**Background**

Fabrication shops that weld frames, tanks and pipework in small batches can't find enough welders. Our dealers ask for a six-axis robot arm for MIG welding, delivered on its own pedestal, which they install and service. We are a specialist maker of welding automation and expect to sell 500 a year. We machine, form sheet, weld, paint and assemble in house, and regular suppliers provide castings, mouldings, gears, heat treatment, drives and electrical parts.

**Goals**

- Reach 1850 mm from the base's turning axis to the wrist centre, with a payload of 10 kg at the tool flange.
- Turn the base at least 150° each way, and the torch about its own axis at least 180° each way.
- Move the three main axes at 150°/s or more, and the last axis at 450°/s or more.
- Bring the nozzle back to a taught point within ±0.1 mm.
- Keep the torch cable from catching on work and fixtures.
- Let a dealer lift the arm off its pedestal with one crane hook.

**Constraints**

- Torch: air-cooled, 350 A at 60% duty, 35° neck, cable 28 mm across. Its collision mount has a 44 mm pilot and four M4 screws on a 60 mm circle.
- The arm carries its four-roll wire feeder (4.2 kg) and a 15 kg wire spool, 270 mm across, 100 mm wide, bore 51 mm.
- The pedestal stands on no more than 600 × 600 mm of floor, with its mounting face 450 mm up to suit our welding tables.
- Without the pedestal, the arm must fit our floor tracks: four M16 bolts on a 270 mm square and two 12 mm dowels, 100 mm behind and 145 mm to one side of its centre, and 100 mm ahead and 135 mm to the other.
- Pedestal, arm and full spool weigh 300 kg at most.
- Our control cabinet supplies 220 V servo drives; all its cables plug in at the back of the base.
- Indoor use among spatter and grinding dust: IP54. Robot safety to ISO 10218-1.

## Design

**What 10 kg means at 1850 mm**

The worst static case is the whole arm level and stretched. I estimate 10 kg for the lower arm, 34 kg at the elbow with its drives and the feeder, 12 kg of forearm and 3 kg of wrist. About the shoulder, 9.81 × (10 × 0.34 + 34 × 0.68 + 12 × 1.4 + 3 × 1.7 + 10 × 1.78) = 650 N m. About the elbow, whose own weight roughly balances, 9.81 × (12 × 0.7 + 3 × 1.02 + 10 × 1.08) = 220 N m.

**Where the length goes**

The shoulder stands 170 mm ahead of the base axis, the lower arm is 680 mm, and the forearm is 980 mm long with a 200 mm offset: 170 + 680 + √(980² + 200²) = 1850 mm. Swapping the two links would carry the elbow 300 mm further out. That adds 34 × 9.81 × 0.3 = 100 N m at the shoulder and leaves almost nothing of the 784 N m its drive is rated for. The heavy elbow stays close in.

**A way through for the torch cable**

A cable slung over the forearm needs slack for the roll of axis 4 and the twist of axis 6, and that slack is what catches on fixtures. I run it through the middle instead: a 50 mm bore through axis 4 and a guide tube in the forearm, then between the beams of a fork, and out through the tool flange. The flange's bore is 44 mm, lined to 39, so the 28 mm cable has 5.5 mm a side.

This pushes every forearm drive off its axis. Motor 4 sits beside the elbow's barrel and drives by belt. Motors 5 and 6 sit at the rear of the fork, with a belt in each beam, which also keeps their weight away from the wrist.

**Six drives against their loads**

- Axis 1: 2 kW, cycloidal reducer, 121:1, peak 1030 N m. With about 110 kg m² at full stretch it reaches full speed in a third of a second. The reducer is chosen by its main bearing, which allows 2700 N m of tilt where I estimate 2270.
- Axis 2: the same motor and ratio, 784 N m rated and 1960 peak, against 650 held.
- Axis 3: 1 kW, 121:1, 390 N m rated against 220.
- Axis 4: 400 W, belt 30:48 and a flat strain wave reducer of 50:1, 70 N m rated. Payload at a bent wrist asks 10 × 9.81 × 0.1 = 10 N m, plus the wrist's own weight.
- Axis 5: 100 W, belt 24:30 and 80:1, 22 N m rated against about 12.
- Axis 6: 100 W, belt 20:60, spur pair 18:66, bevel pair 15:60, 44:1 in all and 11 N m rated. The drive arrives along axis 5, square to axis 6, hence the bevel pair, whose wheel is a ring round the cable.

At 3500 rpm the main axes could turn at 3500 × 6 / 121 = 174°/s; I rate them at 169. Every motor has a brake and a multi-turn encoder, whose memory a battery board in the base keeps alive.

**Twenty-three leads round a turning waist**

A hollow reducer would let the harness rise on axis 1, but would push the motor off it. I keep the motor central and roll the harness round the base's pillar.

The welding cable is 17.5 mm across. At 7.5 diameters it bends at 131 mm, so its two runs would lie 262 mm apart in a base 200 mm high. I divide the current among seven cores of 10 mm², and give each motor thin leads of its own. Two cable chains with a 72.5 mm bend then fit. The tightest 9 mm lead also curves round the axis: 1/√(1/83.5² + 1/120.5²) = 68.6 mm, or 7.6 diameters. On the waist a potted block joins the leads of motors 3 to 6 and the welding cores to thick cables again.

The motor trunks, gas hose and feeder lead cross the shoulder and elbow in corrugated sleeves clamped at both ends, and run inside the lower arm between them. The welding cable follows along its outside.

**Iron below, aluminium above**

Base and waist are ductile iron: no axis has to lift them, and their stiffness counts at 1850 mm. Lower arm, elbow, forearm tube and fork are A356-T6, since their weight loads axes 2 and 3. The lower arm is also 867 mm long, which only our gantry router takes, and that machine cuts aluminium.

All are sand cast, which suits 500 a year and hollow shapes that need cores. That asks for draft, 3 mm of stock on most machined faces, and main walls of about 8 mm in iron and 5 mm or more in aluminium. Brackets and flat plates are laser-cut steel; hubs, sleeves and shafts are turned.

The pedestal is a 200 mm square tube with 8 mm walls between two plates. At its hand hole, 2270 N m gives about 10 MPa.

**Stopping a runaway**

A buffer on the waist meets a steel finger, 24 × 20 mm, on the base. They touch 177 mm from the axis. The drive's peak puts 1030 / 0.177 = 5.8 kN on the finger, 37 mm from where cast cheeks grip it: 5800 × 37 / 1920 = 112 MPa, well inside mild steel's 225. A full-speed run carries about 480 J and bends the finger, which is then renewed. That is cheaper to live with than a cracked casting. Axes 2 and 3 meet polyurethane bumpers 2° past their ranges.

**Keeping dust out and grease in**

A V-ring closes the gap under the waist, and a lip seal closes the barrel of axis 4. The wrist gears run between lip seals, so their grease stays off the belts. The fork's side covers sit on rubber gaskets. The connector panel and the junction cover are thin sheet and sit on foam, with spacer rings that limit the squeeze. The other covers are set in sealant.

**Order of assembly, and service**

Chains and leads go in while the waist hangs over the base. The reducer is then screwed on from below, and the base goes onto the pedestal. Motors 1 and 2, the lower arm and a bench-built elbow follow. The forearm arrives complete with its wrist, is connected at four plugs and bolts on. Harness, covers, feeder, spool and torch come last. Gauge pins or keys set each axis to zero. Axis 1's grease drains through the pedestal's hand hole.

**Check against the brief**

- Reach: met, 1850 mm.
- Payload 10 kg: met at the flange. Axis 5's 22 N m allows its centre of mass only about 100 mm further out.
- Travel: met, ±167° at the base and ±210° at the torch.
- Speed: met, 169°/s on the main axes and 520°/s on the last.
- Return within ±0.1 mm: to be tested. Gear play at axis 6 is about 4 minutes with the bevel shaft's end play, which at a nozzle 61 mm off the axis is 0.07 mm of the allowance. Axes 1 to 3 aren't in that sum: at 1850 mm, 0.1 mm is only 0.19 minutes of turn, while cycloidal reducers commonly lose up to 1 minute when they reverse. Taught points must therefore be approached from the same side each time, and the return measured at full stretch.
- Torch cable: missed. It runs inside the forearm and the wrist, but its slack for axis 5 sags under the fork, where a fixture could still catch it. Before release the fork needs a guard round that sag, and axis 5 must stop at about 90° down, since at its present 130° the torch swings back into the guard's place. The model has no guard yet, for its shape is still to be worked out. With the torch level, the cable is about 110 mm longer than its way and hangs some 150 mm below the fork's axis by estimate. With the torch bent up, it enters the wrist from below, ahead of any guard that clears the torch at 90° down. So either axis 5 must also bend up less, or the slack must lie elsewhere. A trial with the real cable, at every bend of axis 5 and roll of axis 4, has to settle which.
- One-hook lift: to be tested, from a boss on the elbow. The arm weighs about 210 kg with the full spool, and perhaps 10 kg more with its cables. The waist's three M10 eyes, which lift base and waist before the arm is hung on, bear 230 kg each, and 10 kg to spare is too little for an estimated weight. The elbow's boss is therefore 33 mm across and takes an M12 eye, which bears 340 kg and leaves 120. This eye comes in the box with the arm, and a plug shuts its hole in service.
- Torch, feeder and spool: their mounts fit, with a 44 mm pilot, four M4 screws on 60 mm and a spindle for the 51 mm bore. The current isn't proven. 350 A is 50 A a core, which at 60% duty heats like 50 × √0.6 = 39 A; heating in the closed chain is to be tested, and if it is too high, more cores are needed.
- Floor and height: met, 540 × 540 mm and 450 mm.
- Track pattern: met for bolts and dowels, but the track needs an opening under the base to drain axis 1's grease, and a free way for the base's own drain 210 mm behind the centre. Whether our tracks have both is still to be asked; if not, the outlets must move.
- Mass: not yet shown. The estimate is 267 to 290 kg with the cables, which may leave only 10; to be weighed. If it is over, the pedestal's floor plate, about 33 kg, must be lightened.
- 220 V, cables at the back: met.
- IP54: to be tested. Spatter needs a welding trial of its own: if it burns the plastic sleeves at shoulder and elbow, they need heat-resistant jackets.
- ISO 10218-1: to be assessed. Axes 4 to 6 have no hard stops and rely on the controller; if the assessment rejects that, stops must be added.

Two further trade-offs are mine. The lower arm is held on one side only, which leaves room for the harness but loads the reducers' bearings. Their tilt, with axis 1 swinging the stretched arm at its peak, has to be checked against the maker's limits before release. Axis 5 also turns the gears of axis 6: left alone, a bend of 90° would turn the torch by 90 × 18 × 15 / (66 × 60) = 6°. The controller therefore turns motor 6 by 60 / 20 = 3° for each degree of axis 5.

design.py (build123d, millimetres) builds the pieces and their assembly, and ends with product, the parts list, where each made piece names the folder of its shop programs. Its other words: bodies: what moves as one, the first standing still; joins: how the copies of a body hold; joints: a tree, each at 0 in the pose drawn; holds_by: the pair that keeps a setting, or hand, or load; couples: gears, screws, belts and cables; cables: drawn only; order: each copy with the way it comes from, and how far; show: about six seconds of the product at work; stands: false if it is held, hung or bolted down; mounted: what a wall, door or bench holds; yearly: how many are made in a year; spec: the ratings, loads, sizes and flows of such a product; drives: what moves each axis; tools: tool points with their payload; unit: two parts of one bought reducer or screw; tolerances: datums, sizes and fits that matter, by piece. Part 1 of 6:

FILE: design.py
"""Six-axis hollow-wrist arc welding robot with the long forearm: reach 1850, payload 10 kg."""
import math
from bisect import bisect
from dataclasses import dataclass
from functools import cache
from itertools import accumulate, pairwise

from build123d import *


# ---------------------------------------------------------------- links and pose
PEDESTAL_H = 450
SHOULDER_X, SHOULDER_Z = -170, 480
ARM_L = 680
ELBOW_Z = 200
FOREARM_L = 980
FLANGE_S = 100
# Degrees from home (lower arm upright, forearm level, flange ahead): left, forward, up, roll, down, twist.
POSE = {1: -38, 2: -24, 3: -51, 4: -48, 5: 86, 6: 72}
RANGE = {1: (-167, 167), 2: (-90, 155), 3: (-80, 150), 4: (-190, 190), 5: (-105, 130), 6: (-210, 210)}

GROUND = Rot(0, 0, -POSE[1])
BASE = Pos(0, 0, PEDESTAL_H) * GROUND
WAIST = Pos(0, 0, PEDESTAL_H)
ARM = WAIST * Pos(SHOULDER_X, 0, SHOULDER_Z) * Rot(0, -POSE[2], 0)
ELBOW = ARM * Pos(0, 0, ARM_L) * Rot(0, POSE[3], 0)
ROLL = ELBOW * Pos(0, 0, ELBOW_Z) * Rot(POSE[4], 0, 0)
FORK = ROLL * Pos(-FOREARM_L, 0, 0)
WRIST = FORK * Rot(0, -POSE[5], 0)
TOOL = WRIST * Rot(-POSE[6], 0, 0)

# ---------------------------------------------------------------- standard sizes
PITCH = {3: 0.5, 4: 0.7, 5: 0.8, 6: 1, 8: 1.25, 10: 1.5, 12: 1.75, 14: 2, 16: 2, 25: 1.5}
CLEAR = {3: 3.4, 4: 4.5, 5: 5.5, 6: 6.6, 8: 9, 10: 11, 12: 13.5, 14: 15.5, 16: 18}
HEAD = {3: (5.5, 2.5), 4: (7, 3), 5: (8.5, 4), 6: (10, 5), 8: (13, 6), 10: (16, 8), 12: (18, 10), 14: (21, 12), 16: (24, 14)}  # ISO 4762: across, key
STOCK = 3  # left on cast faces for machining
DRAFT = math.tan(math.radians(1.5))
LEAD_IN = 0.5
EDGE_BREAK = 0.3  # on the open edges of the castings' milled faces and of the spool bracket; it is cut but not drawn
SLIP = 0.03  # off the diameter of a spigot
RUN = 0.05  # between the fixed and the turning part of a bought unit
ZERO_PIN, ZERO_KEY = 8, 4  # each axis is at zero when a gauge pin enters both its holes, or a gauge key both its notches
CENTRE = (0, 0)


# ---------------------------------------------------------------- sketches and features
# A "way" such as "+Y" is the side from which a face is seen; (u, v) are the other two coordinates in the order x, y, z.
def spot(way, level, u=0, v=0):
    return Vector({"X": (level, u, v), "Y": (u, level, v), "Z": (u, v, level)}[way[1]])


def sign(way):
    return 1 if way[0] == "+" else -1


def out(way):
    return spot(way, sign(way))


def on(way, level, at=CENTRE, turn=0):
    """The place of a piece whose z points that way."""
    return Plane(spot(way, level, *at), spot(way, 0, 1, 0), out(way)).location * Rot(0, 0, turn)


def polar(r, angle, at=CENTRE):
    return at[0] + r * math.cos(math.radians(angle)), at[1] + r * math.sin(math.radians(angle))


def ring(d, count, first=0, at=CENTRE):
    return [polar(d / 2, first + 360 * k / count, at) for k in range(count)]


def grid(du, dv, at=CENTRE):
    return [(at[0] + a * du / 2, at[1] + b * dv / 2) for a, b in ((-1, -1), (1, -1), (1, 1), (-1, 1))]


# An outline is a list of circles (u, v, r), anticlockwise, joined by their tangents; a negative r is hollow.
def disc(d, at=CENTRE):
    return [(*at, d / 2)]


def rect(u0, u1, v0, v1, r=0):
    return [(u0 + r, v0 + r, r), (u1 - r, v0 + r, r), (u1 - r, v1 - r, r), (u0 + r, v1 - r, r)]


def oblong(du, dv, r=0, at=CENTRE):
    return rect(at[0] - du / 2, at[0] + du / 2, at[1] - dv / 2, at[1] + dv / 2, r)


def slot(a, b, width):
    return [(*a, width / 2), (*b, width / 2)]


def corners(points):
    """The outline of a polygon whose corners (u, v) or (u, v, r) are rounded."""
    if sum(a[0] * b[1] - a[1] * b[0] for a, b in zip(points, points[1:] + points[:1])) < 0:
        points = points[::-1]
    circles = []
    for before, (u, v, *r), after in zip(points[-1:] + points[:-1], points, points[1:] + points[:1]):
        a, b = (Vector(p[0] - u, p[1] - v).normalized() for p in (before, after))
        r = r[0] if r else 0
        shift = (a + b) * (r / abs(b.cross(a).Z)) if r else Vector()
        circles.append((u + shift.X, v + shift.Y, math.copysign(r, b.cross(a).Z)))
    return circles


def sector(r0, r1, a0, a1, corner, at=CENTRE):
    return corners([(*polar(r, a, at), corner) for r, a in ((r0, a0), (r1, a0), (r1, a1), (r0, a1))])


def inset(outline, by):
    return [(u, v, r - by) for u, v, r in outline]


def sketch(outline, way="+Z", level=0):
    if len(outline) == 1:
        return Face(Wire.make_circle(outline[0][2], Plane(on(way, level, outline[0][:2]))))
    normals = [math.degrees(math.atan2(b[1] - a[1], b[0] - a[0]) - math.acos((a[2] - b[2]) / math.dist(a[:2], b[:2]))) for a, b in zip(outline, outline[1:] + outline[:1])]
    point = lambda c, angle: spot(way, level, *polar(c[2], angle, c[:2]))
    edges = []
    for k, c in enumerate(outline):
        first, last = normals[k - 1], normals[k]
        if abs(c[2]) > 1e-9:
            sweep = (last - first) % 360 if c[2] > 0 else -((first - last) % 360)
            edges.append(Edge.make_three_point_arc(point(c, first), point(c, first + sweep / 2), point(c, last)))
        edges.append(Edge.make_line(point(c, last), point(outline[(k + 1) % len(outline)], last)))
    return Face(Wire(edges))


def prism(way, outline, start, end, mode=Mode.ADD):
    """Extrudes an outline between two levels."""
    return extrude(sketch(outline, way, start), abs(end - start), dir=spot(way, end - start).normalized(), mode=mode)


def rods(way, points, d, start, end, mode=Mode.ADD):
    return extrude([sketch(disc(d, p), way, start) for p in points], abs(end - start), dir=spot(way, end - start).normalized(), mode=mode)


def drafted(way, outline, levels, edge=0, first_edge=0):
    """A loft through (level, inset) of one outline; the edges of its last and first face may be rounded."""
    with BuildPart() as p:
        loft([sketch(inset(outline, by), way, level) for level, by in levels], ruled=True)
        for r, (level, _) in ((edge, levels[-1]), (first_edge, levels[0])):
            if r:
                fillet(p.edges().filter_by_position(getattr(Axis, way[1]), level - 0.01, level + 0.01), r)
    return p.part


def spun(profile, way="+Z", at=CENTRE, mode=Mode.ADD):
    """Revolves a profile of (radius, level) or (radius, level, corner radius) about the axis through at."""
    place = on("+" + way[1], 0, at)
    return revolve(place * sketch(corners(list(profile)), "+Y"), Axis(place.position, out("+" + way[1])), mode=mode)


def steps(*rows, edge=LEAD_IN, hollow=False):
    """One side of a turned profile from rows (diameter, from, to), with its standing corners chamfered."""
    points, e = [], -edge if hollow else edge
    for k, (d, a, b) in enumerate(rows):
        stands = lambda j: edge and (not 0 <= j < len(rows) or (d - rows[j][0]) * math.copysign(1, e) > 2.4 * edge)
        points += [(d / 2 - e, a), (d / 2, a + edge)] if stands(k - 1) else [(d / 2, a)]
        points += [(d / 2, b - edge), (d / 2 - e, b)] if stands(k + 1) else [(d / 2, b)]
    return points


def bores(*rows, edge=LEAD_IN):
    return steps(*rows, edge=edge, hollow=True)


def turned(outside, inside=None, mode=Mode.ADD):
    return spun(outside + (inside or [(0, outside[0][1]), (0, outside[-1][1])])[::-1], mode=mode)


@dataclass
class Pocket:
    """All inside the outline is milled away from top down to floor. Kinds: face (open), pocket, seat (a fit, with a lead-in), fit (the lead-in is on its mate)."""
    name: str
    way: str
    outline: list
    top: float
    floor: float
    kind: str = "pocket"
    line_bored: bool = False  # finished from the far side, in line with the seat that faces it


@dataclass
class BackFace:
    """A land on the far side of a wall, cut through the wall's bore."""
    name: str
    way: str
    at: tuple
    d: float
    level: float
    bore: float
    cutter: float


@dataclass
class Track:
    """A ring as wide as the cutter, milled round the axis from top down to floor."""
    name: str
    way: str
    inside: float
    width: float
    top: float
    floor: float


@dataclass
class Holes:
    """Kinds: drill, ream, tap (depth is the thread's), flat (a counterbore)."""
    name: str
    way: str
    points: list
    level: float
    d: float
    depth: float
    kind: str = "drill"
    through: bool = False
    tip: int = 140  # carbide on the mill; 118 on the drill press

    @property
    def cone(self):
        return self.core / 2 / math.tan(math.radians(self.tip / 2))

    @property
    def core(self):
        return {"tap": round((self.d - PITCH.get(self.d, 0)) * 10 + 0.01) / 10, "ream": self.d - 0.2}.get(self.kind, self.d)

    @property
    def drilled(self):
        return self.depth + (0 if self.through else {"tap": 3 * PITCH.get(self.d, 0), "ream": self.tip == 140}.get(self.kind, 0))


def tapped(name, way, points, level, d, depth, through=False):
    return Holes(name, way, points, level, d, depth, "tap", through)


def cleared(name, way, points, level, screw, depth):
    return Holes(name, way, points, level, CLEAR[screw], depth, through=True)


def faced(name, way, outline, level, stock=STOCK):
    return Pocket(name, way, outline, level + sign(way) * (stock + 0.5), level, "face")


def scallops(way, outline, points, top, floor, width=9):
    """Seats for screw heads, open toward the nearest edge of the outline."""
    edge = sketch(outline).outer_wire()
    ends = [Vector(p) + (edge.closest_points(Vertex(*p, 0))[0] - Vector(p)).normalized() * width for p in points]
    return [Pocket("seat of a screw", way, slot(p, (round(end.X, 1), round(end.Y, 1)), width), top, floor) for p, end in zip(points, ends)]


def hole_shape(h):
    r, core, tip = h.d / 2, h.core / 2, -h.drilled - h.cone
    if h.through or h.kind == "flat":
        profile = [(0, 0), (r, 0), (r, -h.depth), (0, -h.depth)]
    else:
        profile = list(dict.fromkeys([(0, 0), (r, 0), (r, -h.depth), (core, -h.depth), (core, -h.drilled), (0, tip)]))
    return Solid.revolve(sketch(corners(profile), "+Y"), 360, Axis.Z)


def machine(cuts):
    """Takes the milled and drilled features off the part that is being built."""
    for c in cuts:
        s = sign(c.way)
        if isinstance(c, Holes):
            shape = hole_shape(c)
            add([shape.moved(on(c.way, c.level, p)) for p in c.points], mode=Mode.SUBTRACT)
        elif isinstance(c, BackFace):
            prism(c.way, disc(c.d, c.at), c.level, c.level - s * (STOCK + 1), Mode.SUBTRACT)
        elif isinstance(c, Track):
            spun([(c.inside / 2, c.top), (c.inside / 2 + c.width, c.top), (c.inside / 2 + c.width, c.floor), (c.inside / 2, c.floor)], c.way, mode=Mode.SUBTRACT)
        elif c.kind == "seat":
            u, v, r = c.outline[0]
            spun([(0, c.top), (r + LEAD_IN, c.top), (r, c.top - s * LEAD_IN), (r, c.floor), (0, c.floor)], c.way, (u, v), Mode.SUBTRACT)
        else:
            prism(c.way, c.outline, c.top, c.floor, Mode.SUBTRACT)


def plate(outline, thickness, holes=()):
    """A flat blank on z = 0 with its cut-outs."""
    prism("+Z", outline, 0, thickness)
    if holes:
        extrude([sketch(h) for h in holes], thickness, dir=(0, 0, 1), mode=Mode.SUBTRACT)


def discs(d, points):
    return [disc(d, p) for p in points]


def arm_section(s, y0, y1, half, n=4.5):
    """A full, nearly square section across the lower arm; both halves lean in from the parting."""
    y, thick, edges = (y0 + y1) / 2, (y1 - y0) / 2, []
    for high in (half, -half):
        lean = DRAFT * half
        turns = [k * math.pi / 400 for k in range(401)]
        rise = [abs(math.sin(t)) ** (2 / n) if 0 < k < 400 else 0 for k, t in enumerate(turns)]
        fine = [Vector(high * r, y + (thick - lean * r) * math.copysign(abs(math.cos(t)) ** (2 / n), math.cos(t)), s) for t, r in zip(turns, rise)]
        run = [0, *accumulate((b - a).length for a, b in zip(fine, fine[1:]))]
        places = [(bisect(run, at := run[-1] * k / 12) - 1, at) for k in range(1, 12)]
        points = [fine[0], *(fine[i] + (fine[i + 1] - fine[i]) * ((at - run[i]) / (run[i + 1] - run[i])) for i, at in places), fine[-1]]
        ways = [Vector(way * high, -lean, 0).normalized() * (run[-1] / 12) for way in (1, -1)]
        edges.append(Edge.make_spline(points, ways, parameters=list(range(13)), scale=False))
    return Face(Wire(edges))


# ---------------------------------------------------------------- bought units
@dataclass(frozen=True)
class Servo:
    """An AC servo motor: the flange's face is z = 0 and the shaft points to +z; the lengths run back from the face."""
    flange: float
    thick: float
    pilot: float
    pilot_h: float
    circle: float
    screw: int
    shaft: float
    shaft_l: float
    stator: float
    brake: float
    cap: float
    cap_d: float
    plug: float
    key: tuple  # DIN 6885 A: width, height over the shaft, from, to

    @property
    def holes(self):
        return ring(self.circle, 4, 45)

    @property
    def section(self):
        corner = min(self.flange / 2, self.circle / 2 - HEAD[self.screw][0] / 2 - 0.7) * math.sqrt(2) - self.flange / 2
        a, r = self.flange / 2, self.flange / 12
        return corners([(a, -corner, r), (a, corner, r), (corner, a, r), (-corner, a, r), (-a, corner, r), (-a, -corner, r), (-corner, -a, r), (corner, -a, r)])

    @property
    def power_plug(self):
        return self.flange / 2 + 0.9 * self.plug, 0, self.plug * 0.66 - self.stator

    @property
    def encoder_plug(self):
        return self.cap_d / 2 + 0.8 * self.plug, 0, -(self.brake + self.cap) / 2


SERVO_2000 = Servo(130, 14, 110, 5, 145, 8, 22, 45, 112, 150, 190, 96, 28, (6, 2.5, 12, 42))
SERVO_1000 = Servo(130, 14, 110, 5, 145, 8, 22, 45, 96, 134, 174, 96, 28, (6, 2.5, 12, 42))
SERVO_400 = Servo(60, 8, 50, 3, 70, 5, 14, 30, 78, 112, 138, 56, 14, (5, 2, 8, 28))
SERVO_100 = Servo(40, 5, 30, 2.5, 46, 4, 8, 25, 58, 88, 108, 36, 9, (3, 1.2, 6, 22))
CORD, CORD_DEPTH, CORD_GROOVE = 3, 2.4, 4  # O-rings and their grooves
KEYED_NOSE = 12.4  # of a wheel or pulley, where it bears on a bearing's inner ring; the keyway runs right through its wall


def key_outline(width, start, end):
    return slot((0, start + width / 2), (0, end - width / 2), width)


def keyway(bore, key, start, end):
    width, high = key[:2]
    prism("+Z", rect(0, bore / 2 + high + 0.1, -width / 2 - 0.01, width / 2 + 0.01), start, end, Mode.SUBTRACT)


def make_stator(m):
    with BuildPart() as p:
        prism("+Z", oblong(m.flange, m.flange, m.flange / 9), -m.thick, 0)
        turned(steps((m.pilot - SLIP, -1, m.pilot_h)))
        prism("+Z", m.section, -m.stator, -m.thick)
        prism("+X", oblong(1.3 * m.plug, 1.3 * m.plug, m.plug / 7, m.power_plug[1:]), m.flange / 2 - 1, m.flange / 2 + m.plug / 4)
        rods("+X", [m.power_plug[1:]], m.plug, m.flange / 2, m.power_plug[0])
        if m.flange > 100:  # cooling grooves on the three free sides
            for turn in (90, 180, 270):
                add([Solid.make_box(4, 5, m.stator - m.thick - 16).moved(Rot(0, 0, turn) * Pos(m.flange / 2 - 2, y - 2.5, 8 - m.stator)) for y in (-14, 0, 14)], mode=Mode.SUBTRACT)
            prism("-X", oblong(36, 40, 1.5, (0, -m.thick - 35)), 3 - m.flange / 2, -m.flange / 2 - 0.5)  # the rating plate, opposite the plugs
        else:  # pad of the rating plate
            prism("-Y", oblong(0.3 * m.flange, m.stator / 2, 1, (0, -m.stator / 2)), -m.flange / 2, -m.flange / 2 - 0.5)
        rods("+Z", m.holes, CLEAR[m.screw], -m.thick, 0, Mode.SUBTRACT)
        turned(steps((m.shaft + 2 * RUN, -m.stator, m.thick - m.stator), (0.6 * m.flange + 1, m.thick - m.stator, -m.thick), (m.shaft + 2 * RUN, -m.thick, m.pilot_h), edge=0), mode=Mode.SUBTRACT)
    return p.part


def make_rotor(m):
    with BuildPart() as p:
        back, front = m.thick - m.stator + RUN, -m.thick - RUN
        turned(steps((m.shaft / 2, 8 - m.cap, 4 - m.brake), (m.shaft, 4 - m.brake, back), (0.6 * m.flange, back, front), (m.shaft, front, m.shaft_l), edge=0.3))
        turned(steps((0.6 * m.flange, 8 - m.brake, 11 - m.brake), edge=0))  # brake disc
        width, high, start, end = m.key
        prism("+X", key_outline(width, start, end), 0, m.shaft / 2 + high)
        if m.flange > 100:
            rods("+Z", [CENTRE], 6, m.shaft_l - 18, m.shaft_l, Mode.SUBTRACT)
    return p.part


def make_brake(m):
    with BuildPart() as p:
        prism("+Z", inset(m.section, 0.4), -m.brake, -m.stator)
        turned(steps((m.shaft + 1, -m.brake, 7.8 - m.brake), (0.6 * m.flange + 2, 7.8 - m.brake, 11.2 - m.brake), (m.shaft + 1, 11.2 - m.brake, -m.stator), edge=0), mode=Mode.SUBTRACT)
    return p.part


def make_encoder(m):
    with BuildPart() as p:
        r = m.cap_d / 2
        spun([(0, -m.cap), (r - 1, -m.cap, r / 5), (r, -m.brake), (r - 3, -m.brake), (r - 3, 3 - m.cap, r / 8), (0, 3 - m.cap)])
        turned(steps((1.3 * r, 3 - m.cap, 12 - m.cap), edge=0))
        rods("+Z", [CENTRE], m.shaft / 2 + 1, 7 - m.cap, 12 - m.cap, Mode.SUBTRACT)
        rods("+X", [m.encoder_plug[1:]], 0.7 * m.plug, r - 2.5, m.encoder_plug[0])
        if m.flange > 100:  # the encoder's own plate
            prism("+Z", oblong(28, 28, 1.5), -m.cap - 0.5, 1 - m.cap)
        heads, across = ring(1.25 * r, 4, 45), round(r / 6)  # the cap's sunk screws
        rods("+Z", heads, across + 1.5, -m.cap, 2 - m.cap, Mode.SUBTRACT)
        rods("+Z", heads, across, 0.3 - m.cap, 2 - m.cap)
        rods("+Z", heads, across / 2, -m.cap, 1.5 - m.cap, Mode.SUBTRACT)
    return p.part


@dataclass(frozen=True)
class Cycloid:
    """A two-stage cycloidal reducer: its case seats on z = 0, the motor is below and the carrier's face at CARRIER_Z."""
    d: float
    pilot: float
    pilot_l: float
    circle: float
    screw: int
    flange: float
    carrier: float
    out_screw: int
    out_holes: tuple
    face_ring: float  # bore of the O-ring in the carrier's face, between the grease and the screws

    def holes(self, at=CENTRE):
        return ring(self.circle, 16, 11.25, at)

    def carrier_holes(self, at=CENTRE):
        return [(at[0] + u, at[1] + v) for u, v in self.out_holes]


CARRIER_Z, CARRIER_SEAT, CARRIER_THREAD, INPUT_D = 50, 4, 24, 36
REDUCER_1 = Cycloid(208, 176, 22, 192, 8, 24, 148, 14, (*grid(56, 80), (0, 43), (0, -43)), 56)
REDUCER_2 = Cycloid(222, 190, 28, 206, 8, 24, 160, 10, tuple(ring(126, 12, 15)), 100)
REDUCER_3 = Cycloid(159, 132, 14, 146, 6, 20, 112, 10, tuple(ring(80, 10)), 56)
INPUT_GEAR = (8, 45, 66)  # from the motor's face: start of the hub, bottom of its bore, end of the pinion


def main_bearing(r, gap):
    return steps((r.carrier - 8 + gap, 1 - r.pilot_l - gap, 4 - gap / 2), (r.carrier + 6 + gap, 4 - gap / 2, 30 + gap / 2), (r.carrier - SLIP + gap, 30 + gap / 2, CARRIER_Z), edge=0 if gap else LEAD_IN)


def make_reducer_case(r):
    with BuildPart() as p:
        turned(steps((r.pilot - SLIP, -r.pilot_l, 0), (r.d, 0, r.flange), (r.pilot, r.flange, CARRIER_Z - 6), edge=1))
        turned(main_bearing(r, 2 * RUN), mode=Mode.SUBTRACT)
        rods("+Z", [CENTRE], r.carrier - 8 + 2 * RUN, -r.pilot_l, 2 - r.pilot_l, Mode.SUBTRACT)
        spun([(r.pilot / 2 - CORD_DEPTH, -5), (r.pilot / 2, -5), (r.pilot / 2, -5 - CORD_GROOVE), (r.pilot / 2 - CORD_DEPTH, -5 - CORD_GROOVE)], mode=Mode.SUBTRACT)
        rods("+Z", r.holes(), CLEAR[r.screw], 0, r.flange, Mode.SUBTRACT)
    return p.part


def make_reducer_carrier(r):
    with BuildPart() as p:
        turned(main_bearing(r, 0))
        rods("+Z", [CENTRE], INPUT_D + 2, -r.pilot_l, CARRIER_Z, Mode.SUBTRACT)
        a = r.face_ring / 2 - 0.5
        spun([(a, CARRIER_Z), (a + CORD_GROOVE, CARRIER_Z), (a + CORD_GROOVE, CARRIER_Z - CORD_DEPTH), (a, CARRIER_Z - CORD_DEPTH)], mode=Mode.SUBTRACT)
        rods("+Z", r.out_holes, r.out_screw, CARRIER_Z - CARRIER_THREAD, CARRIER_Z, Mode.SUBTRACT)
    return p.part


def make_input_gear():
    start, bottom, end = INPUT_GEAR
    with BuildPart() as p:
        turned(steps((INPUT_D, start, bottom + 5), (24, bottom + 5, end)), bores((SERVO_2000.shaft + 0.02, start, bottom), (CLEAR[6], bottom, end)))
        keyway(SERVO_2000.shaft, SERVO_2000.key, start, bottom)
    return p.part


def make_o_ring(bore, cord=CORD):
    with BuildPart() as p:
        Torus((bore + cord) / 2, cord / 2)
    return p.part


def make_lip_seal(bore, outside, width):
    with BuildPart() as p:
        a, b = bore / 2 - 0.2, outside / 2
        spun([(a, 0.3 * width), (a + 1.2, 0.2 * width), (a + 1.6, width - 1.2), (b - 1.2, width - 1.2), (b - 1.2, 0), (b, 0), (b, width), (a + 0.6, width)])
    return p.part


def race(bore, outside, width, gap=0):
    """The inner ring's outside, with the track that the balls or rollers run in."""
    land, track, a = bore + 0.32 * (outside - bore) + 2 * gap, bore + 0.2 * (outside - bore) + 2 * gap, 0.3 * width + gap
    return [(land, 0.3 * bool(gap), a), (track, a, width - a), (land, width - a, width - 0.3 * bool(gap))]


def make_inner_ring(bore, outside, width):
    with BuildPart() as p:
        turned(steps(*race(bore, outside, width), edge=0), bores((bore, 0, width), edge=0.3))
    return p.part


def make_outer_ring(bore, outside, width):
    """With its balls or rollers and its shields."""
    with BuildPart() as p:
        shoulder = outside - 0.3 * (outside - bore)
        turned(steps((outside, 0, width), edge=0.3), bores((shoulder, 0, 0.3), *race(bore, outside, width, RUN), (shoulder, width - 0.3, width), edge=0))
    return p.part


def make_cap_screw(d, length):
    across, key = HEAD[d]
    with BuildPart() as p:
        tip, top = PITCH[d] / 2, d / 10
        spun([(0, -length), (d / 2 - tip, -length), (d / 2, tip - length), (d / 2, 0), (across / 2, 0), (across / 2, d - top), (across / 2 - top, d), (0, d)])
        prism("+Z", [(*c, 0) for c in ring(key / math.cos(math.pi / 6), 6)], 0.45 * d, d, Mode.SUBTRACT)
    return p.part


def sunk_head(d):
    """The cone of an ISO 10642 head, down from z = 0."""
    r = 1.12 * d
    return [(0, -r), (r, 0), (0, 0)]


def make_countersunk_screw(d, length, key):
    with BuildPart() as p:
        turned(steps((d, -length, 0)))
        spun(sunk_head(d))
        prism("+Z", [(*c, 0) for c in ring(key / math.cos(math.pi / 6), 6)], -0.4 * d, 0, Mode.SUBTRACT)
    return p.part


def make_hexagon_bolt(d, length, across=24, high=10):
    with BuildPart() as p:
        turned(steps((d, -length, 1), edge=1))
        prism("+Z", [(*c, 0) for c in ring(across / math.cos(math.pi / 6), 6)], 0, high)
    return p.part


def make_set_screw(d, length):
    with BuildPart() as p:
        tip = PITCH[d] * 0.68
        spun([(0, -length), (d / 2 - tip, -length), (d / 2, tip - length), (d / 2, 0), (0, 0)])
        prism("+Z", [(*c, 0) for c in ring(d / 2 / math.cos(math.pi / 6), 6)], -0.4 * length, 0, Mode.SUBTRACT)
    return p.part


def make_ring(bore, outside, length, edge=0):
    with BuildPart() as p:
        turned(steps((outside, 0, length), edge=edge), bores((bore, 0, length), edge=0))
    return p.part


def make_dowel(d, length):
    with BuildPart() as p:
        turned(steps((d, 0, length), edge=d / 10))
    return p.part


BUFFER_D, BUFFER_H, BUFFER_CORE, BUFFER_SCREW, BUFFER_THREAD = 40, 26, 24, 16, 28


def make_buffer_core():
    with BuildPart() as p:
        turned(steps((BUFFER_D, 0, 4), (BUFFER_CORE, 4, BUFFER_H), edge=0), bores((BUFFER_SCREW + 0.3, 0, BUFFER_H), edge=0))
    return p.part


def make_buffer_sleeve():
    with BuildPart() as p:
        spun([(BUFFER_CORE / 2, 4), (BUFFER_D / 2, 4), (BUFFER_D / 2, BUFFER_H - 0.5, 2), (BUFFER_CORE / 2, BUFFER_H - 0.5)])
    return p.part


BUMPER_D, BUMPER_L, BUMPER_PLATE, BUMPER_STUD, BUMPER_THREAD = 40, 60, 4, 10, 15
BUMPER_Y, BUMPER_SEAT = 73, 42  # its seat lies this far behind the place where its axis touches the lug's circle


def make_bumper_plate():
    with BuildPart() as p:
        turned(steps((BUMPER_STUD, -BUMPER_THREAD, 0), (BUMPER_D, 0, BUMPER_PLATE)))
    return p.part


def make_bumper():
    with BuildPart() as p:
        spun([(0, BUMPER_PLATE), (BUMPER_D / 2, BUMPER_PLATE), (BUMPER_D / 2, BUMPER_L, 6), (0, BUMPER_L)])
    return p.part


@dataclass(frozen=True)
class Stop:
    """A lug on the lower arm runs on a circle between two bumpers, which stand back to back on a block of the housing."""
    at: tuple
    r: float
    lug: float  # degrees from +x toward +z, at home
    half: float  # of the lug's angle
    turns: tuple  # of the lug, seen from the housing
    past: float  # from the lug's face at the end of its range to the place where a bumper's axis touches the circle

    @property
    def ends(self):
        return [(self.lug + turn + s * (self.half + self.past), s) for turn, s in zip(self.turns, (-1, 1))]

    def on_seat(self, end, out=0):
        a, s = end
        return polar(BUMPER_SEAT, a + 90 * s, polar(self.r + out, a, self.at))

    @property
    def seats(self):
        return [Plane(spot("+Y", BUMPER_Y, *self.on_seat((a, s))), (0, 1, 0), spot("+Y", 0, *polar(1, a - 90 * s))).location for a, s in self.ends]

    @property
    def block(self):
        first, last, half = *self.ends, BUMPER_D / 2 + 1
        return corners([(*self.on_seat(end, out), 3) for end, out in ((first, -half), (first, half + 3), (last, half + 3), (last, -half))])

    def lug_outline(self, at):
        return sector(self.r - 18, self.r + 22, self.lug - self.half, self.lug + self.half, 4, at)


# The lug meets a bumper 2 degrees past each end of the range. A run at full speed and reach squeezes it by 26 on axis 2 (370 J) and by 15 on axis 3 (100 J)
STOP_2 = Stop((SHOULDER_X, SHOULDER_Z), 140, 58, 14, RANGE[2], 10)
STOP_3 = Stop(CENTRE, 108, -75, 12, RANGE[3], 13)
BUMPER_CUTS = [Holes("bumper", "+Z", [CENTRE], 0, BUMPER_STUD, BUMPER_THREAD + 3, "tap", tip=118)]


def bumper_holes(stop):
    add([hole_shape(*BUMPER_CUTS).moved(seat) for seat in stop.seats], mode=Mode.SUBTRACT)


def make_grease_plug(d=10, length=8):
    with BuildPart() as p:
        turned(steps((d, -length, 0), (d + 4, 0, 3)))
        prism("+Z", [(*c, 0) for c in ring(0.58 * d, 6)], -0.2 * d, 3, Mode.SUBTRACT)
    return p.part


@dataclass(frozen=True)
class Pulley:
    """A timing pulley with round-bottomed (HTD) grooves."""
    pitch: int
    teeth: int
    bore: float = 0
    key: tuple = ()
    flanged: bool = True

    @property
    def d(self):
        return round(self.pitch * self.teeth / math.pi - {3: 0.76, 5: 1.14}[self.pitch], 2)

    @property
    def groove(self):
        return {3: (1.9, 1.25), 5: (3.2, 2.1)}[self.pitch]  # width, depth

    @property
    def hub(self):
        return 7  # the toothed part begins here, with its flange before it

    @property
    def width(self):
        return {3: 10, 5: 13}[self.pitch]

    @property
    def hub_d(self):
        return self.bore + (10 if self.pitch == 3 else 12)

    @property
    def key_top(self):
        return self.bore / 2 + self.key[1]


def grooves(w, start, end):
    wide, deep = w.groove
    extrude([sketch(slot(polar(w.d / 2 - deep + wide / 2, a), polar(w.d / 2 + 0.5, a), wide), "+Z", start) for a in (360 * k / w.teeth for k in range(w.teeth))], end - start, dir=(0, 0, 1), mode=Mode.SUBTRACT)


def make_pulley(w, nose=0):
    """z = 0 is the end of the hub, whose set screw bears on the key; a nose bears on a bearing's inner ring."""
    top = w.hub + w.width
    with BuildPart() as p:
        rods("+Z", [CENTRE], w.d, w.hub, top)
        grooves(w, w.hub, top)
        rods("+Z", [CENTRE], w.hub_d, 0, w.hub)
        if w.flanged:
            rods("+Z", [CENTRE], w.d + 3, w.hub - 1, w.hub)
            rods("+Z", [CENTRE], w.d + 3, top, top + 1)
        if nose:
            spun([(w.bore / 2 + LEAD_IN, -nose), (KEYED_NOSE / 2, -nose), (KEYED_NOSE / 2, 0), (w.bore / 2, 0), (w.bore / 2, LEAD_IN - nose)])
        rods("+Z", [CENTRE], w.bore + 0.02, -nose, top + 1, Mode.SUBTRACT)
        keyway(w.bore, w.key, -nose, top + 1)
        rods("+X", [(0, 3)], 3, 0, w.hub_d / 2, Mode.SUBTRACT)
    return p.part


def make_belt(a, at_a, b, at_b):
    """The belt's back, lying on the tips of both pulleys."""
    line = [(*at_a, a.d / 2), (*at_b, b.d / 2)]
    with BuildPart() as p:
        prism("+Z", inset(line, -0.35 * a.pitch), 0.5, a.width - 0.5)
        prism("+Z", line, 0, a.width, Mode.SUBTRACT)
    return p.part


def belt_name(a, at_a, b, at_b):
    span = math.dist(at_a, at_b)
    teeth = round((2 * span + (a.teeth + b.teeth) * a.pitch / 2 + ((a.teeth - b.teeth) * a.pitch / math.pi) ** 2 / (4 * span)) / a.pitch)
    return f"toothed belt HTD {teeth * a.pitch}-{a.pitch}M-{a.width - 1}, {a.pitch} mm pitch"


def flank(module, teeth, backlash, count=5):
    """(radius, half angle of the gap) along an involute flank of 20 degrees, from the root to past the tip."""
    r, alpha = module * teeth / 2, math.radians(20)
    base, root = r * math.cos(alpha), r - 1.25 * module
    involute = lambda at: math.tan(a := math.acos(min(base / at, 1))) - a
    gap = lambda at: (math.pi * module / 2 + backlash) / (2 * r) + involute(at) - involute(r)
    low = max(base, root)
    radii = [low + (r + 1.35 * module - low) * k / (count - 1) for k in range(count)]
    return [(at, gap(at)) for at in ([root] if root < base else []) + radii]


def tooth_gap(module, teeth, backlash, place):
    """The section of one gap; place(radial, across) sets its points in space."""
    sides = [[place(r * math.cos(a), side * r * math.sin(a)) for r, a in flank(module, teeth, backlash)] for side in (1, -1)]
    edges = [Edge.make_spline(s[-5:]) for s in sides] + [Edge.make_line(*s[:2]) for s in sides if len(s) > 5]
    return Face(Wire([*edges, Edge.make_line(sides[0][0], sides[1][0]), Edge.make_line(sides[0][-1], sides[1][-1])]))


def spur_teeth(module, teeth, backlash, start, end):
    gap = tooth_gap(module, teeth, backlash, lambda r, t: Vector(r, t, start))
    extrude([gap.moved(Rot(0, 0, 360 * (k + 0.5) / teeth)) for k in range(teeth)], end - start, dir=(0, 0, 1), mode=Mode.SUBTRACT)


def cone_point(module, teeth, mate, height, along=1):
    """(radius, z) on a bevel gear whose apex is z = 0: height over the pitch cone at the heel, scaled by along toward the apex."""
    angle = math.atan2(teeth, mate)
    return along * (module * teeth / 2 + height * math.cos(angle)), along * (module * mate / 2 - height * math.sin(angle))


def bevel_teeth(module, teeth, mate, backlash, toe, apex, first):
    virtual = teeth / math.cos(math.atan2(teeth, mate))

    def section(along):
        def place(r, t):
            x, z = cone_point(module, teeth, mate, r - module * virtual / 2, along)
            return Vector(x, t * along, apex + z)
        return tooth_gap(module, virtual, backlash, place).outer_wire()
    gap = Solid.make_loft([section(toe - 0.02), section(1.03)], True)
    add([gap.moved(Rot(0, 0, first + 360 * k / teeth)) for k in range(teeth)], mode=Mode.SUBTRACT)


# ---------------------------------------------------------------- pedestal
FLOOR_PLATE, FLOOR_T, ANCHORS, FLOOR_PINS = 540, 15, grid(460, 460), grid(460, 360)  # beside each anchor, a hole for a pin into the floor
COLUMN, COLUMN_WALL, COLUMN_R = 200, 8, 16
PLATE_CHAMFER = 0.5  # round both faces of the two plates
TOP_PLATE, TOP_BLANK, TOP_T = 360, 20, 19  # it is faced after welding
COLUMN_H = PEDESTAL_H - FLOOR_T - TOP_T
BASE_BOLTS = grid(270, 270)
BASE_DOWELS = [(100, 145), (-100, -135)]
FLOOR_FLAT = oblong(FLOOR_PLATE, FLOOR_PLATE, 25), FLOOR_T, [disc(120)]
FLOOR_CUTS = [Holes("anchors", "+Z", ANCHORS, FLOOR_T, 22, FLOOR_T, through=True), Holes("pins", "+Z", FLOOR_PINS, FLOOR_T, 16, FLOOR_T, through=True)]
TOP_FLAT = oblong(TOP_PLATE, TOP_PLATE, 20), TOP_BLANK, [disc(140)]
TOP_CUTS = [faced("mounting face", "+Z", inset(TOP_FLAT[0], -4), TOP_T, TOP_BLANK - TOP_T), tapped("base bolts", "+Z", BASE_BOLTS, TOP_T, 16, TOP_T, True), Holes("base dowels", "+Z", BASE_DOWELS, TOP_T, 12, 15, "ream")]
COLUMN_CUTS = [Pocket("hand hole", "+X", oblong(110, 130, 30, (0, COLUMN_H - 95)), COLUMN / 2, COLUMN / 2 - COLUMN_WALL - 1)]  # for the grease drain of axis 1


def rim_edges(p):
    faces = p.faces().sort_by(Axis.Z)
    return faces[0].outer_wire().edges() + faces[-1].outer_wire().edges()


def make_floor_plate():
    with BuildPart() as p:
        plate(*FLOOR_FLAT)
        machine(FLOOR_CUTS)
        mouths = [wire.edge() for wire in p.faces().sort_by(Axis.Z)[-1].inner_wires().sort_by(SortBy.LENGTH)[:-1]]
        chamfer(rim_edges(p) + mouths, PLATE_CHAMFER)
    return p.part


def make_column():
    with BuildPart() as p:
        plate(oblong(COLUMN, COLUMN, COLUMN_R), COLUMN_H, [inset(oblong(COLUMN, COLUMN, COLUMN_R), COLUMN_WALL)])
        machine(COLUMN_CUTS)
    return p.part


def make_top_plate():
    with BuildPart() as p:
        plate(*TOP_FLAT)
        machine(TOP_CUTS)
        chamfer(rim_edges(p), PLATE_CHAMFER)
    return p.part


# ---------------------------------------------------------------- base
BASE_HALF, BASE_BACK, BASE_H, FOOT_T = 160, 288, 200, 22
DRUM_R, DRUM_LEAN, BASE_WALL, BASE_FLOOR = 158, 4, 8, 16
BOX_H, BOX_NECK = 160, 97
BOX = corners([(100, -BOX_NECK, 14), (192, -BOX_NECK, 14), (228, 1 - BASE_HALF, 14), (BASE_BACK + 5, 1 - BASE_HALF, 14), (BASE_BACK + 5, BASE_HALF - 1, 14), (228, BASE_HALF - 1, 14), (192, BOX_NECK, 14), (100, BOX_NECK, 14)])
PILLAR_Z, PILLAR_R, PILLAR_CEILING = 90, 80, 66
PANEL_Z, PANEL_T = 80, 4
GASKET_SHEET, GASKET_T = 1.2, 1  # as cut, and as squeezed
# The panel and the junction cover lie on closed-cell foam. Their screws draw them down on spacer rings (bore, outside), which the foam's holes grip
FOAM_SHEET, FOAM_GRIP, PANEL_SPACER, JUNCTION_SPACER = 1.5, 0.3, (5.3, 10), (4.3, 7)
PANEL_WINDOW = oblong(260, 108, 14, (0, PANEL_Z))
PANEL_SCREWS = [*grid(276, 124, (0, PANEL_Z)), *grid(92, 124, (0, PANEL_Z))]
# The finger's tail is keyed between two cast cheeks. It bears the drive's peak torque unharmed; a run at full speed (480 J) bends it by 25, and it is then renewed
STOP_Z, STOP_T, STOP_W, STOP_X, STOP_SCREWS = BOX_H + 18, 20, 24, (160, 278), [(236, 0), (262, 0)]
STOP = rect(*STOP_X, -STOP_W / 2, STOP_W / 2, 4)
STOP_PAD, STOP_CHEEK = rect(214, 280, -32, 32, 8), STOP_Z + 16
V_RING, V_RING_Z = 300, BASE_H - 5  # closes the gap under the waist
ZERO_1 = polar(167, 20)
EARTH_PAD, EARTH_PAD_Z = (168, 145), FOOT_T + 5  # for the cell's earth lead
BOX_FLOOR, BASE_EARTH, BASE_DRAIN, DRAIN_SEAT = BASE_FLOOR - 1, (122, 0), (210, 0), 5  # the floor falls to a drain behind the pedestal
# The harness of axis 1 rolls round the pillar in two opposed cable chains, which carry their own upper runs. Floor, wall and hub are lined with film
CHAIN_D, CHAIN_R, CHAIN_BEND, FILM = 36, 125, 72.5, 0.5
CHAIN_Z = [BASE_FLOOR + FILM + CHAIN_D / 2 + lift for lift in (0, 2 * CHAIN_BEND)]  # levels of the two runs
CHAIN_FOOT, CHAIN_HEAD = 44, 47  # degrees to the anchors on base and waist
# Only thin leads, made for constant flexing at 7.5 diameters, roll in the chains. In the left one each motor has leads of its own;
# in the right one the welding current is shared by seven cores of 10 mm2
CORE_D, CORE_PLAY, CORES_OUT = 7.5, 1.1, 4
CORES = {f"welding {k}": at for k, at in enumerate([CENTRE, *ring(2 * CORE_D, 6, 30)], 1)}
# Each lead: diameter, chain (1 right, -1 left), and its place there, outward from the axis and outward of the bend
LEADS = {"power 1": (9, -1, 5.5, 10.5), "brake 1": (5, -1, 12, 6.5), "encoder 1": (6, -1, -12.5, -0.5), "power 2": (9, -1, -4.5, 11), "brake 2": (5, -1, -12, 6), "encoder 2": (6, -1, -6, 2),
         "power 3": (8, -1, 2, 1.5), "power 4": (7, -1, 10.5, -0.5), "power 5": (6, -1, 3.5, -6.5), "power 6": (6, -1, 10.5, -8),
         "encoder 3": (6, -1, -11, -7.5), "encoder 4": (6, -1, -4, -5), "encoder 5": (6, -1, -5.5, -12), "encoder 6": (6, -1, 1.5, -13),
         "gas": (8, 1, -11.5, 4.5), "feeder": (7, 1, -11.5, -4.5), **{name: (CORE_D, 1, CORES_OUT + CORE_PLAY * u, CORE_PLAY * v) for name, (u, v) in CORES.items()}}
LEAD_D = {"power trunk": 15, "signal trunk": 10, "welding": 17.5, **{name: d for name, (d, *_) in LEADS.items()}}  # the thick cables begin at a splice block on the waist
ANCHOR_L, ANCHOR_FOOT, ANCHOR_HOLES = 30, 6, [(CHAIN_R - 27, -8), (CHAIN_R - 27, 8)]
ANCHOR_SCREWS = [polar(v, side * CHAIN_FOOT + 90, polar(u, side * CHAIN_FOOT)) for side in (1, -1) for u, v in ANCHOR_HOLES]
BASE_CUTS = [
    faced("mounting face", "-Z", rect(-BASE_HALF - 5, BASE_BACK + 11, -BASE_HALF - 5, BASE_HALF + 5, 5), 0),
    Pocket("seat of the carrier screws", "-Z", disc(124), PILLAR_CEILING - STOCK - 0.5, PILLAR_CEILING),
    Holes("base bolts", "-Z", BASE_BOLTS, 0, 18, FOOT_T + 1, through=True),
    Holes("dowels", "-Z", BASE_DOWELS, 0, 12, 16, "ream"),
    cleared("carrier screws", "-Z", REDUCER_1.carrier_holes(), PILLAR_CEILING, 14, PILLAR_Z - PILLAR_CEILING + 8),
    tapped("grease drain", "-Z", [CENTRE], PILLAR_CEILING, 10, PILLAR_Z - PILLAR_CEILING + 8, True),
    tapped("earth screw and chain anchors", "-Z", [BASE_EARTH, *ANCHOR_SCREWS], 0, 5, BASE_FLOOR, True),
    Holes("seat of the drain", "-Z", [BASE_DRAIN], 0, 20, DRAIN_SEAT, "flat"),
    tapped("drain", "-Z", [BASE_DRAIN], DRAIN_SEAT, 10, BOX_FLOOR - DRAIN_SEAT, True),
    faced("rim", "+Z", disc(2 * DRUM_R + 6), BASE_H),
    Pocket("top of the pillar", "+Z", disc(2 * PILLAR_R + 8), PILLAR_Z + CARRIER_SEAT + STOCK + 0.5, PILLAR_Z + CARRIER_SEAT),
    Pocket("seat of reducer 1", "+Z", disc(REDUCER_1.carrier), PILLAR_Z + CARRIER_SEAT, PILLAR_Z, "seat"),
    Track("seat of the V-ring", "+Z", V_RING, 10, BASE_H, V_RING_Z),
    Pocket("keyway of the stop", "+Z", slot((204, 0), (290, 0), STOP_W + 0.3), STOP_CHEEK + 0.5, STOP_Z),
    tapped("stop screws", "+Z", STOP_SCREWS, STOP_Z, 8, 17),
    Holes("zero pin", "+Z", [ZERO_1], BOX_H, ZERO_PIN, 10, "ream"),
    Pocket("face of the earth pad", "+Z", oblong(32, 32, 11, EARTH_PAD), EARTH_PAD_Z + STOCK + 0.5, EARTH_PAD_Z),
    tapped("earth pad", "+Z", [EARTH_PAD], EARTH_PAD_Z, 6, 12),
    faced("panel face", "+X", rect(-BASE_HALF - 5, BASE_HALF + 5, -8, BOX_H + 5, 5), BASE_BACK, 6),
    tapped("panel screws", "+X", PANEL_SCREWS, BASE_BACK, 5, 10),
]


@cache
def base_outside():
    with BuildPart() as p:
        add(drafted("+Z", rect(-BASE_HALF, BASE_BACK + 6, -BASE_HALF, BASE_HALF, 14), [(-STOCK, 0), (FOOT_T, 0.6)], 2))
        spun([(0, 0), (DRUM_R, 0), (DRUM_R - DRUM_LEAN, BASE_H + STOCK), (0, BASE_H + STOCK)])
        add(drafted("+Z", BOX, [(0, 0), (BOX_H, 3.2)], 6))
        add(drafted("+Z", STOP_PAD, [(BOX_H - 4, -1), (STOP_CHEEK, 0)], 3))
        add(drafted("+Z", oblong(24, 24, 3, EARTH_PAD), [(FOOT_T - 2, -0.3), (EARTH_PAD_Z + STOCK, 0)]))
    return p.part

@cache
def base_rooms():
    inner, top = DRUM_R - BASE_WALL, PILLAR_Z + CARRIER_SEAT + STOCK
    with BuildPart() as p:
        spun([(0, top), (PILLAR_R, top), (PILLAR_R + 2, BASE_FLOOR, 6), (inner, BASE_FLOOR, 6), (inner - DRUM_LEAN - 0.3, BASE_H + 25), (0, BASE_H + 25)])  # the harness loops in this ring
        add(drafted("+Z", corners([(104, -88, 6), (197, -88, 20), (233, -149, 6), (BASE_BACK - 15, -149, 6), (BASE_BACK - 15, 149, 6), (233, 149, 6), (197, 88, 20), (104, 88, 6)]), [(BOX_FLOOR, 0), (BOX_H - BASE_WALL, 2)], 3, 3))
        rods("+Z", [ZERO_1], 20, BOX_H - 18, BOX_H, Mode.SUBTRACT)
        prism("+X", PANEL_WINDOW, BASE_BACK - 25, BASE_BACK + 30)
        spun([(0, -25), (PILLAR_R - 11, -25), (PILLAR_R - 14, PILLAR_CEILING - STOCK, 3), (0, PILLAR_CEILING - STOCK)])
    return p.part


def make_base():
    with BuildPart() as p:
        add(base_outside())
        add(base_rooms(), mode=Mode.SUBTRACT)
        machine(BASE_CUTS)
    return p.part


def make_base_liner():
    low, high, thick = BASE_FLOOR + 8, BASE_H - 1, FILM
    wall = lambda z: DRUM_R - BASE_WALL - (DRUM_LEAN + 0.3) * (z - BASE_FLOOR) / (BASE_H + 25 - BASE_FLOOR) - 0.05
    with BuildPart() as p:
        spun([(wall(low), low), (wall(high), high), (wall(high) - thick, high), (wall(low) - thick, low)])
        prism("+Z", rect(0, DRUM_R, -BOX_NECK + 6, BOX_NECK - 6), low, BOX_H - BASE_WALL, Mode.SUBTRACT)
    return p.part


def make_floor_liner():
    with BuildPart() as p:
        plate(disc(2 * CHAIN_R + CHAIN_D), FILM, [disc(2 * CHAIN_R - CHAIN_D - 10)])
        prism("+Z", corners([CENTRE, *(polar(2 * DRUM_R, side * (CHAIN_FOOT + 9)) for side in (-1, 1))]), 0, FILM, Mode.SUBTRACT)
    return p.part


def make_chain_anchor(side):
    """The chain's fixed end. Its split rubber insert grips each lead, so that no pull reaches the plugs."""
    high, half = CHAIN_Z[0] - BASE_FLOOR, CHAIN_D / 2 + 2
    with BuildPart() as p:
        prism("+Y", rect(CHAIN_R - half, CHAIN_R + half, 0, high + half, 8), -ANCHOR_L / 2, ANCHOR_L / 2)
        prism("+Z", rect(ANCHOR_HOLES[0][0] - 8, CHAIN_R, -ANCHOR_L / 2, ANCHOR_L / 2, 3), 0, ANCHOR_FOOT)
        rods("+Z", ANCHOR_HOLES, CLEAR[5], 0, ANCHOR_FOOT, Mode.SUBTRACT)
        for d, chain, outward, low in LEADS.values():
            if chain == side:
                rods("+Y", [(CHAIN_R + outward, high - low)], d, -ANCHOR_L, ANCHOR_L, Mode.SUBTRACT)
    return p.part


def make_v_ring(fitted):
    """Drawn stretched onto its seat, with the lip bent back: free, its bore is 270 and it stands 10.5 high."""
    r, lip = V_RING / 2 - 0.3, fitted + 0.5
    with BuildPart() as p:
        spun([(r, 0), (r + 6.5, 0), (r + 6.5, 3.5), (r + 2, 4), (r + 7, lip - 0.5), (r + 7, lip), (r + 4.5, lip), (r, 5)])
    return p.part


STOP_FLAT = STOP, STOP_T, []
STOP_CUTS = [cleared("screws", "+Z", STOP_SCREWS, STOP_T, 8, STOP_T)]


def make_stop_finger():
    with BuildPart() as p:
        plate(*STOP_FLAT)
        machine(STOP_CUTS)
    return p.part


# The panel lies with x across the base and y upward; z points out of the base.
PANEL = oblong(296, 142, 8, (0, PANEL_Z))
HEAVY_PLUGS = [(-100, PANEL_Z), (-42, PANEL_Z)]  # motor power with brakes; encoders
HEAVY_PITCHES = 103, 83  # rectangular housings of the sizes 16 B and 10 B
HEAVY_SCREWS = [p for at, pitch in zip(HEAVY_PLUGS, HEAVY_PITCHES) for p in grid(32, pitch, at)]
WELD_TERMINAL, GAS_INLET, FEEDER_SOCKET = (66, 46), (110, 46), (22, 46)
BOARD_AT, BOARD_SIZE, BOARD_HOLES, BOARD_T, STANDOFF_H = (58, 100), (100, 58), grid(90, 48), 1.6, 10
BOARD_POSTS = [(BOARD_AT[0] + u, BOARD_AT[1] + v) for u, v in BOARD_HOLES]
BATTERY_PLUG, PLUG_PITCH, CELLS = (38, -8), 2.5, [(14, 11), (14, -11)]  # CELLS: the plus pins of the holders
HOLDER_PEGS = [(x + u, y + v) for x, y in CELLS for u, v in ((-2.75, -6), (-49.25, 6))]
EARTH_STUD, LUG_T = (-8, 86), 1
PANEL_FLAT = PANEL, PANEL_T, [*discs(CLEAR[5], PANEL_SCREWS), *(oblong(35, pitch - 17, 3, at) for at, pitch in zip(HEAVY_PLUGS, HEAVY_PITCHES)), *discs(20.4, [WELD_TERMINAL, GAS_INLET, FEEDER_SOCKET])]
PANEL_CUTS = [tapped("connector screws", "+Z", HEAVY_SCREWS, PANEL_T, 4, PANEL_T, True), tapped("board posts", "+Z", BOARD_POSTS, PANEL_T, 3, PANEL_T, True), tapped("earth screw", "+Z", [EARTH_STUD], PANEL_T, 5, PANEL_T, True)]
PANEL_GASKET_FLAT = PANEL, FOAM_SHEET, [PANEL_WINDOW, *discs(PANEL_SPACER[1] - FOAM_GRIP, PANEL_SCREWS)]


def make_connector_panel():
    with BuildPart() as p:
        plate(*PANEL_FLAT)
        machine(PANEL_CUTS)
    return p.part


def make_panel_gasket():
    with BuildPart() as p:
        plate(*PANEL_GASKET_FLAT)
    return p.part


def make_heavy_connector(pitch):
    with BuildPart() as p:
        plate(oblong(43, pitch + 10, 4), 4, discs(CLEAR[4], grid(32, pitch)))
        prism("+Z", oblong(43, pitch - 10, 5), 4, 28)
        prism("+Z", oblong(35, pitch - 18, 3), 14, 28, Mode.SUBTRACT)
        prism("+Z", oblong(33, pitch - 20, 3), -18, 22)
        rods("+Z", [(4.6 * (u - 2.5), (pitch - 35) / 6 * v) for u in range(6) for v in range(-3, 4)], 3, 14, 22, Mode.SUBTRACT)
        for side in (-1, 1):  # locking levers
            prism("+X", [(side * 14, 14, 5), (side * 29, 34, 4)], 21.5, 23.5)
            prism("+X", [(side * 14, 14, 5), (side * 29, 34, 4)], -23.5, -21.5)
            rods("+X", [(side * 29, 34)], 6, -22, 22)
    return p.part


def make_bulkhead(collar, nose, length, bore=0, barrel=14):
    """A fitting with an M20 x 1.5 shank through the panel."""
    with BuildPart() as p:
        turned(steps((barrel, -26, -14), (20, -14, 0), (collar, 0, 14), (nose, 14, length)))
        if bore:
            rods("+Z", [CENTRE], bore, 16, length, Mode.SUBTRACT)
    return p.part


def make_hexagon(across, length, bore):
    with BuildPart() as p:
        plate([(*c, 0) for c in ring(across / math.cos(math.pi / 6), 6)], length, [disc(bore)])
    return p.part


def make_earth_lug():
    with BuildPart() as p:
        plate([(0, 0, 5), (0, 11, 2.5)], LUG_T, [disc(5.3)])
        rods("+Y", [(0, 3)], 6, 9, 19)
    return p.part


def make_board_post():
    with BuildPart() as p:
        prism("+Z", [(*c, 0) for c in ring(6.3, 6)], 0, STANDOFF_H)
        rods("+Z", [CENTRE], 3, -PANEL_T, 0)
        rods("+Z", [CENTRE], 3, STANDOFF_H - 7, STANDOFF_H, Mode.SUBTRACT)
    return p.part


def make_battery_board():
    with BuildPart() as p:
        plate(oblong(*BOARD_SIZE, 3), BOARD_T, discs(3.2, BOARD_HOLES) + discs(2.65, HOLDER_PEGS))
    return p.part


# ---------------------------------------------------------------- waist
SHOULDER = (SHOULDER_X, SHOULDER_Z)
WAIST_Z, WAIST_WALL, WAIST_FLOOR = BASE_H + 3, 8, 16
SEAT_1_Z, MOTOR_1_Z, HUB_R, WELL_R = PILLAR_Z + CARRIER_Z, 186, 106, 90
FOOT_R = 161  # the land of the V-ring runs 5 past its lip
BOWL = [(WAIST_Z - STOCK, -FOOT_R, FOOT_R, -FOOT_R, FOOT_R), (250, -196, 176, -173, 168), (300, -235, 194, -188, 178), (400, -286, 212, -200, 188), (500, -305, 220, -205, 192), (640, -313, 227, -210, 197)]
RIM_Z = 296
RIM = corners([(-345, 560), (-292, 505, 60), (-232, 385, 160), (-120, RIM_Z, 190), (300, RIM_Z), (300, 660), (-345, 660)])
ARM_RELIEF = corners([(-345, 236), (-168, 236, 30), (-95, RIM_Z + 2), (-95, 660), (-345, 660)])
MOTOR_2_Y, SEAT_2_Y, SHOULDER_R, MOTOR_LAND = -10, 50, 114, 164
# The hub's wall rises as a tower to the shoulder drum; two webs tie both to the front of the bowl
WEB_Y, INNER_WEB_Y = (32, SEAT_2_Y - 2), (-6, 6)
TOWER = corners([(-HUB_R - 20, WAIST_Z), (70, WAIST_Z), (70, 216), (-62, 340, 40), (-76, 430), (-HUB_R - 20, 430)])
TOWER_SIDES = corners([(-HUB_R - 20, WAIST_Z), (HUB_R + 20, WAIST_Z), (HUB_R + 20, 250), (WEB_Y[1], 305), (WEB_Y[1], 440), (INNER_WEB_Y[0], 440), (INNER_WEB_Y[0], 392), (-HUB_R - 20, 225)])
BUFFER_1_AT, BUFFER_1_Z = (-180, 0), WAIST_Z + 3
ZERO_1_Z, ZERO_2_R = 276, 127
ZERO_2 = polar(ZERO_2_R, 90, SHOULDER)
SPOOL_PAD_Z, SPOOL_SCREWS = RIM_Z + 4, [(40, -160), (75, -148), (106, -132)]
HARNESS_PAD = [(66, 142), (100, 124)]  # the screws of the waist's harness bracket
# Three eyes lift base and waist before the arm is hung on. The whole robot is lifted at its elbow.
EYES, EYE_BOSS = [(-84, -157), (-76, 154), (172, 30)], 28
# Inside the bowl, a rib runs from the floor up to each front eye and to each bracket's pad. It feeds the pad as the iron freezes, and carries its load
RIB_TOPS, RIB_FOOT_R = [*EYES[:2], SPOOL_SCREWS[1], tuple(sum(v) / 2 for v in zip(*HARNESS_PAD))], 150
RIB_ANGLES = [math.degrees(math.atan2(y, x)) for x, y in RIB_TOPS]
HARNESS_SLOT = [*((*polar(126, a), 19) for a in (-22, -7, 7, 22)), (*CENTRE, -HUB_R - 0.5)]
# The leads of each chain rise this many degrees from the rear, and fan out a little
RISE, FAN = 9.5, (1.15, 1.4)
LEAD_AT = {name: (CHAIN_R + FAN[0] * outward, side * (RISE + math.degrees(FAN[1] * high / CHAIN_R))) for name, (_, side, outward, high) in LEADS.items()}  # radius, angle
HOLDER_L, HOLDER_T, HOLDER_HOLES = 16, 5, [(0, 16), (0, 28)]  # the chains' moving ends, under the floor
HOLDER_SCREWS = {side: [polar(v, side * (CHAIN_HEAD + 90), polar(CHAIN_R, side * CHAIN_HEAD)) for _, v in HOLDER_HOLES] for side in (1, -1)}
# The leads go sideways through knife cuts into a rubber block, whose holes are a tenth too small. It lies in a pocket on a kerb above the floor,
# and a frame squeezes it by 15% down to three spacers: the pocket's walls then press the cuts shut
FLOOR_Z = WAIST_Z + WAIST_FLOOR
CLAMP_Z, KERB_Z, KERB = FLOOR_Z + 10, FLOOR_Z + 16, corners([polar(70, -45), polar(270, -45), polar(270, 45), polar(70, 45)])
CLAMP_RUBBER, CLAMP_T, FRAME_T, CLAMP_SCREWS = 8, 6.8, 6, [polar(116, -34), polar(151, 0), polar(116, 34)]
CLAMP_HALF = [*((*polar(138, a), 14) for a in (15, 29)), (*polar(124, 36), 12), (*polar(108, 32), 9)]
CLAMP = [(*CLAMP_SCREWS[1], 9), *CLAMP_HALF, (*CENTRE, -98), *((u, -v, r) for u, v, r in CLAMP_HALF[::-1])]
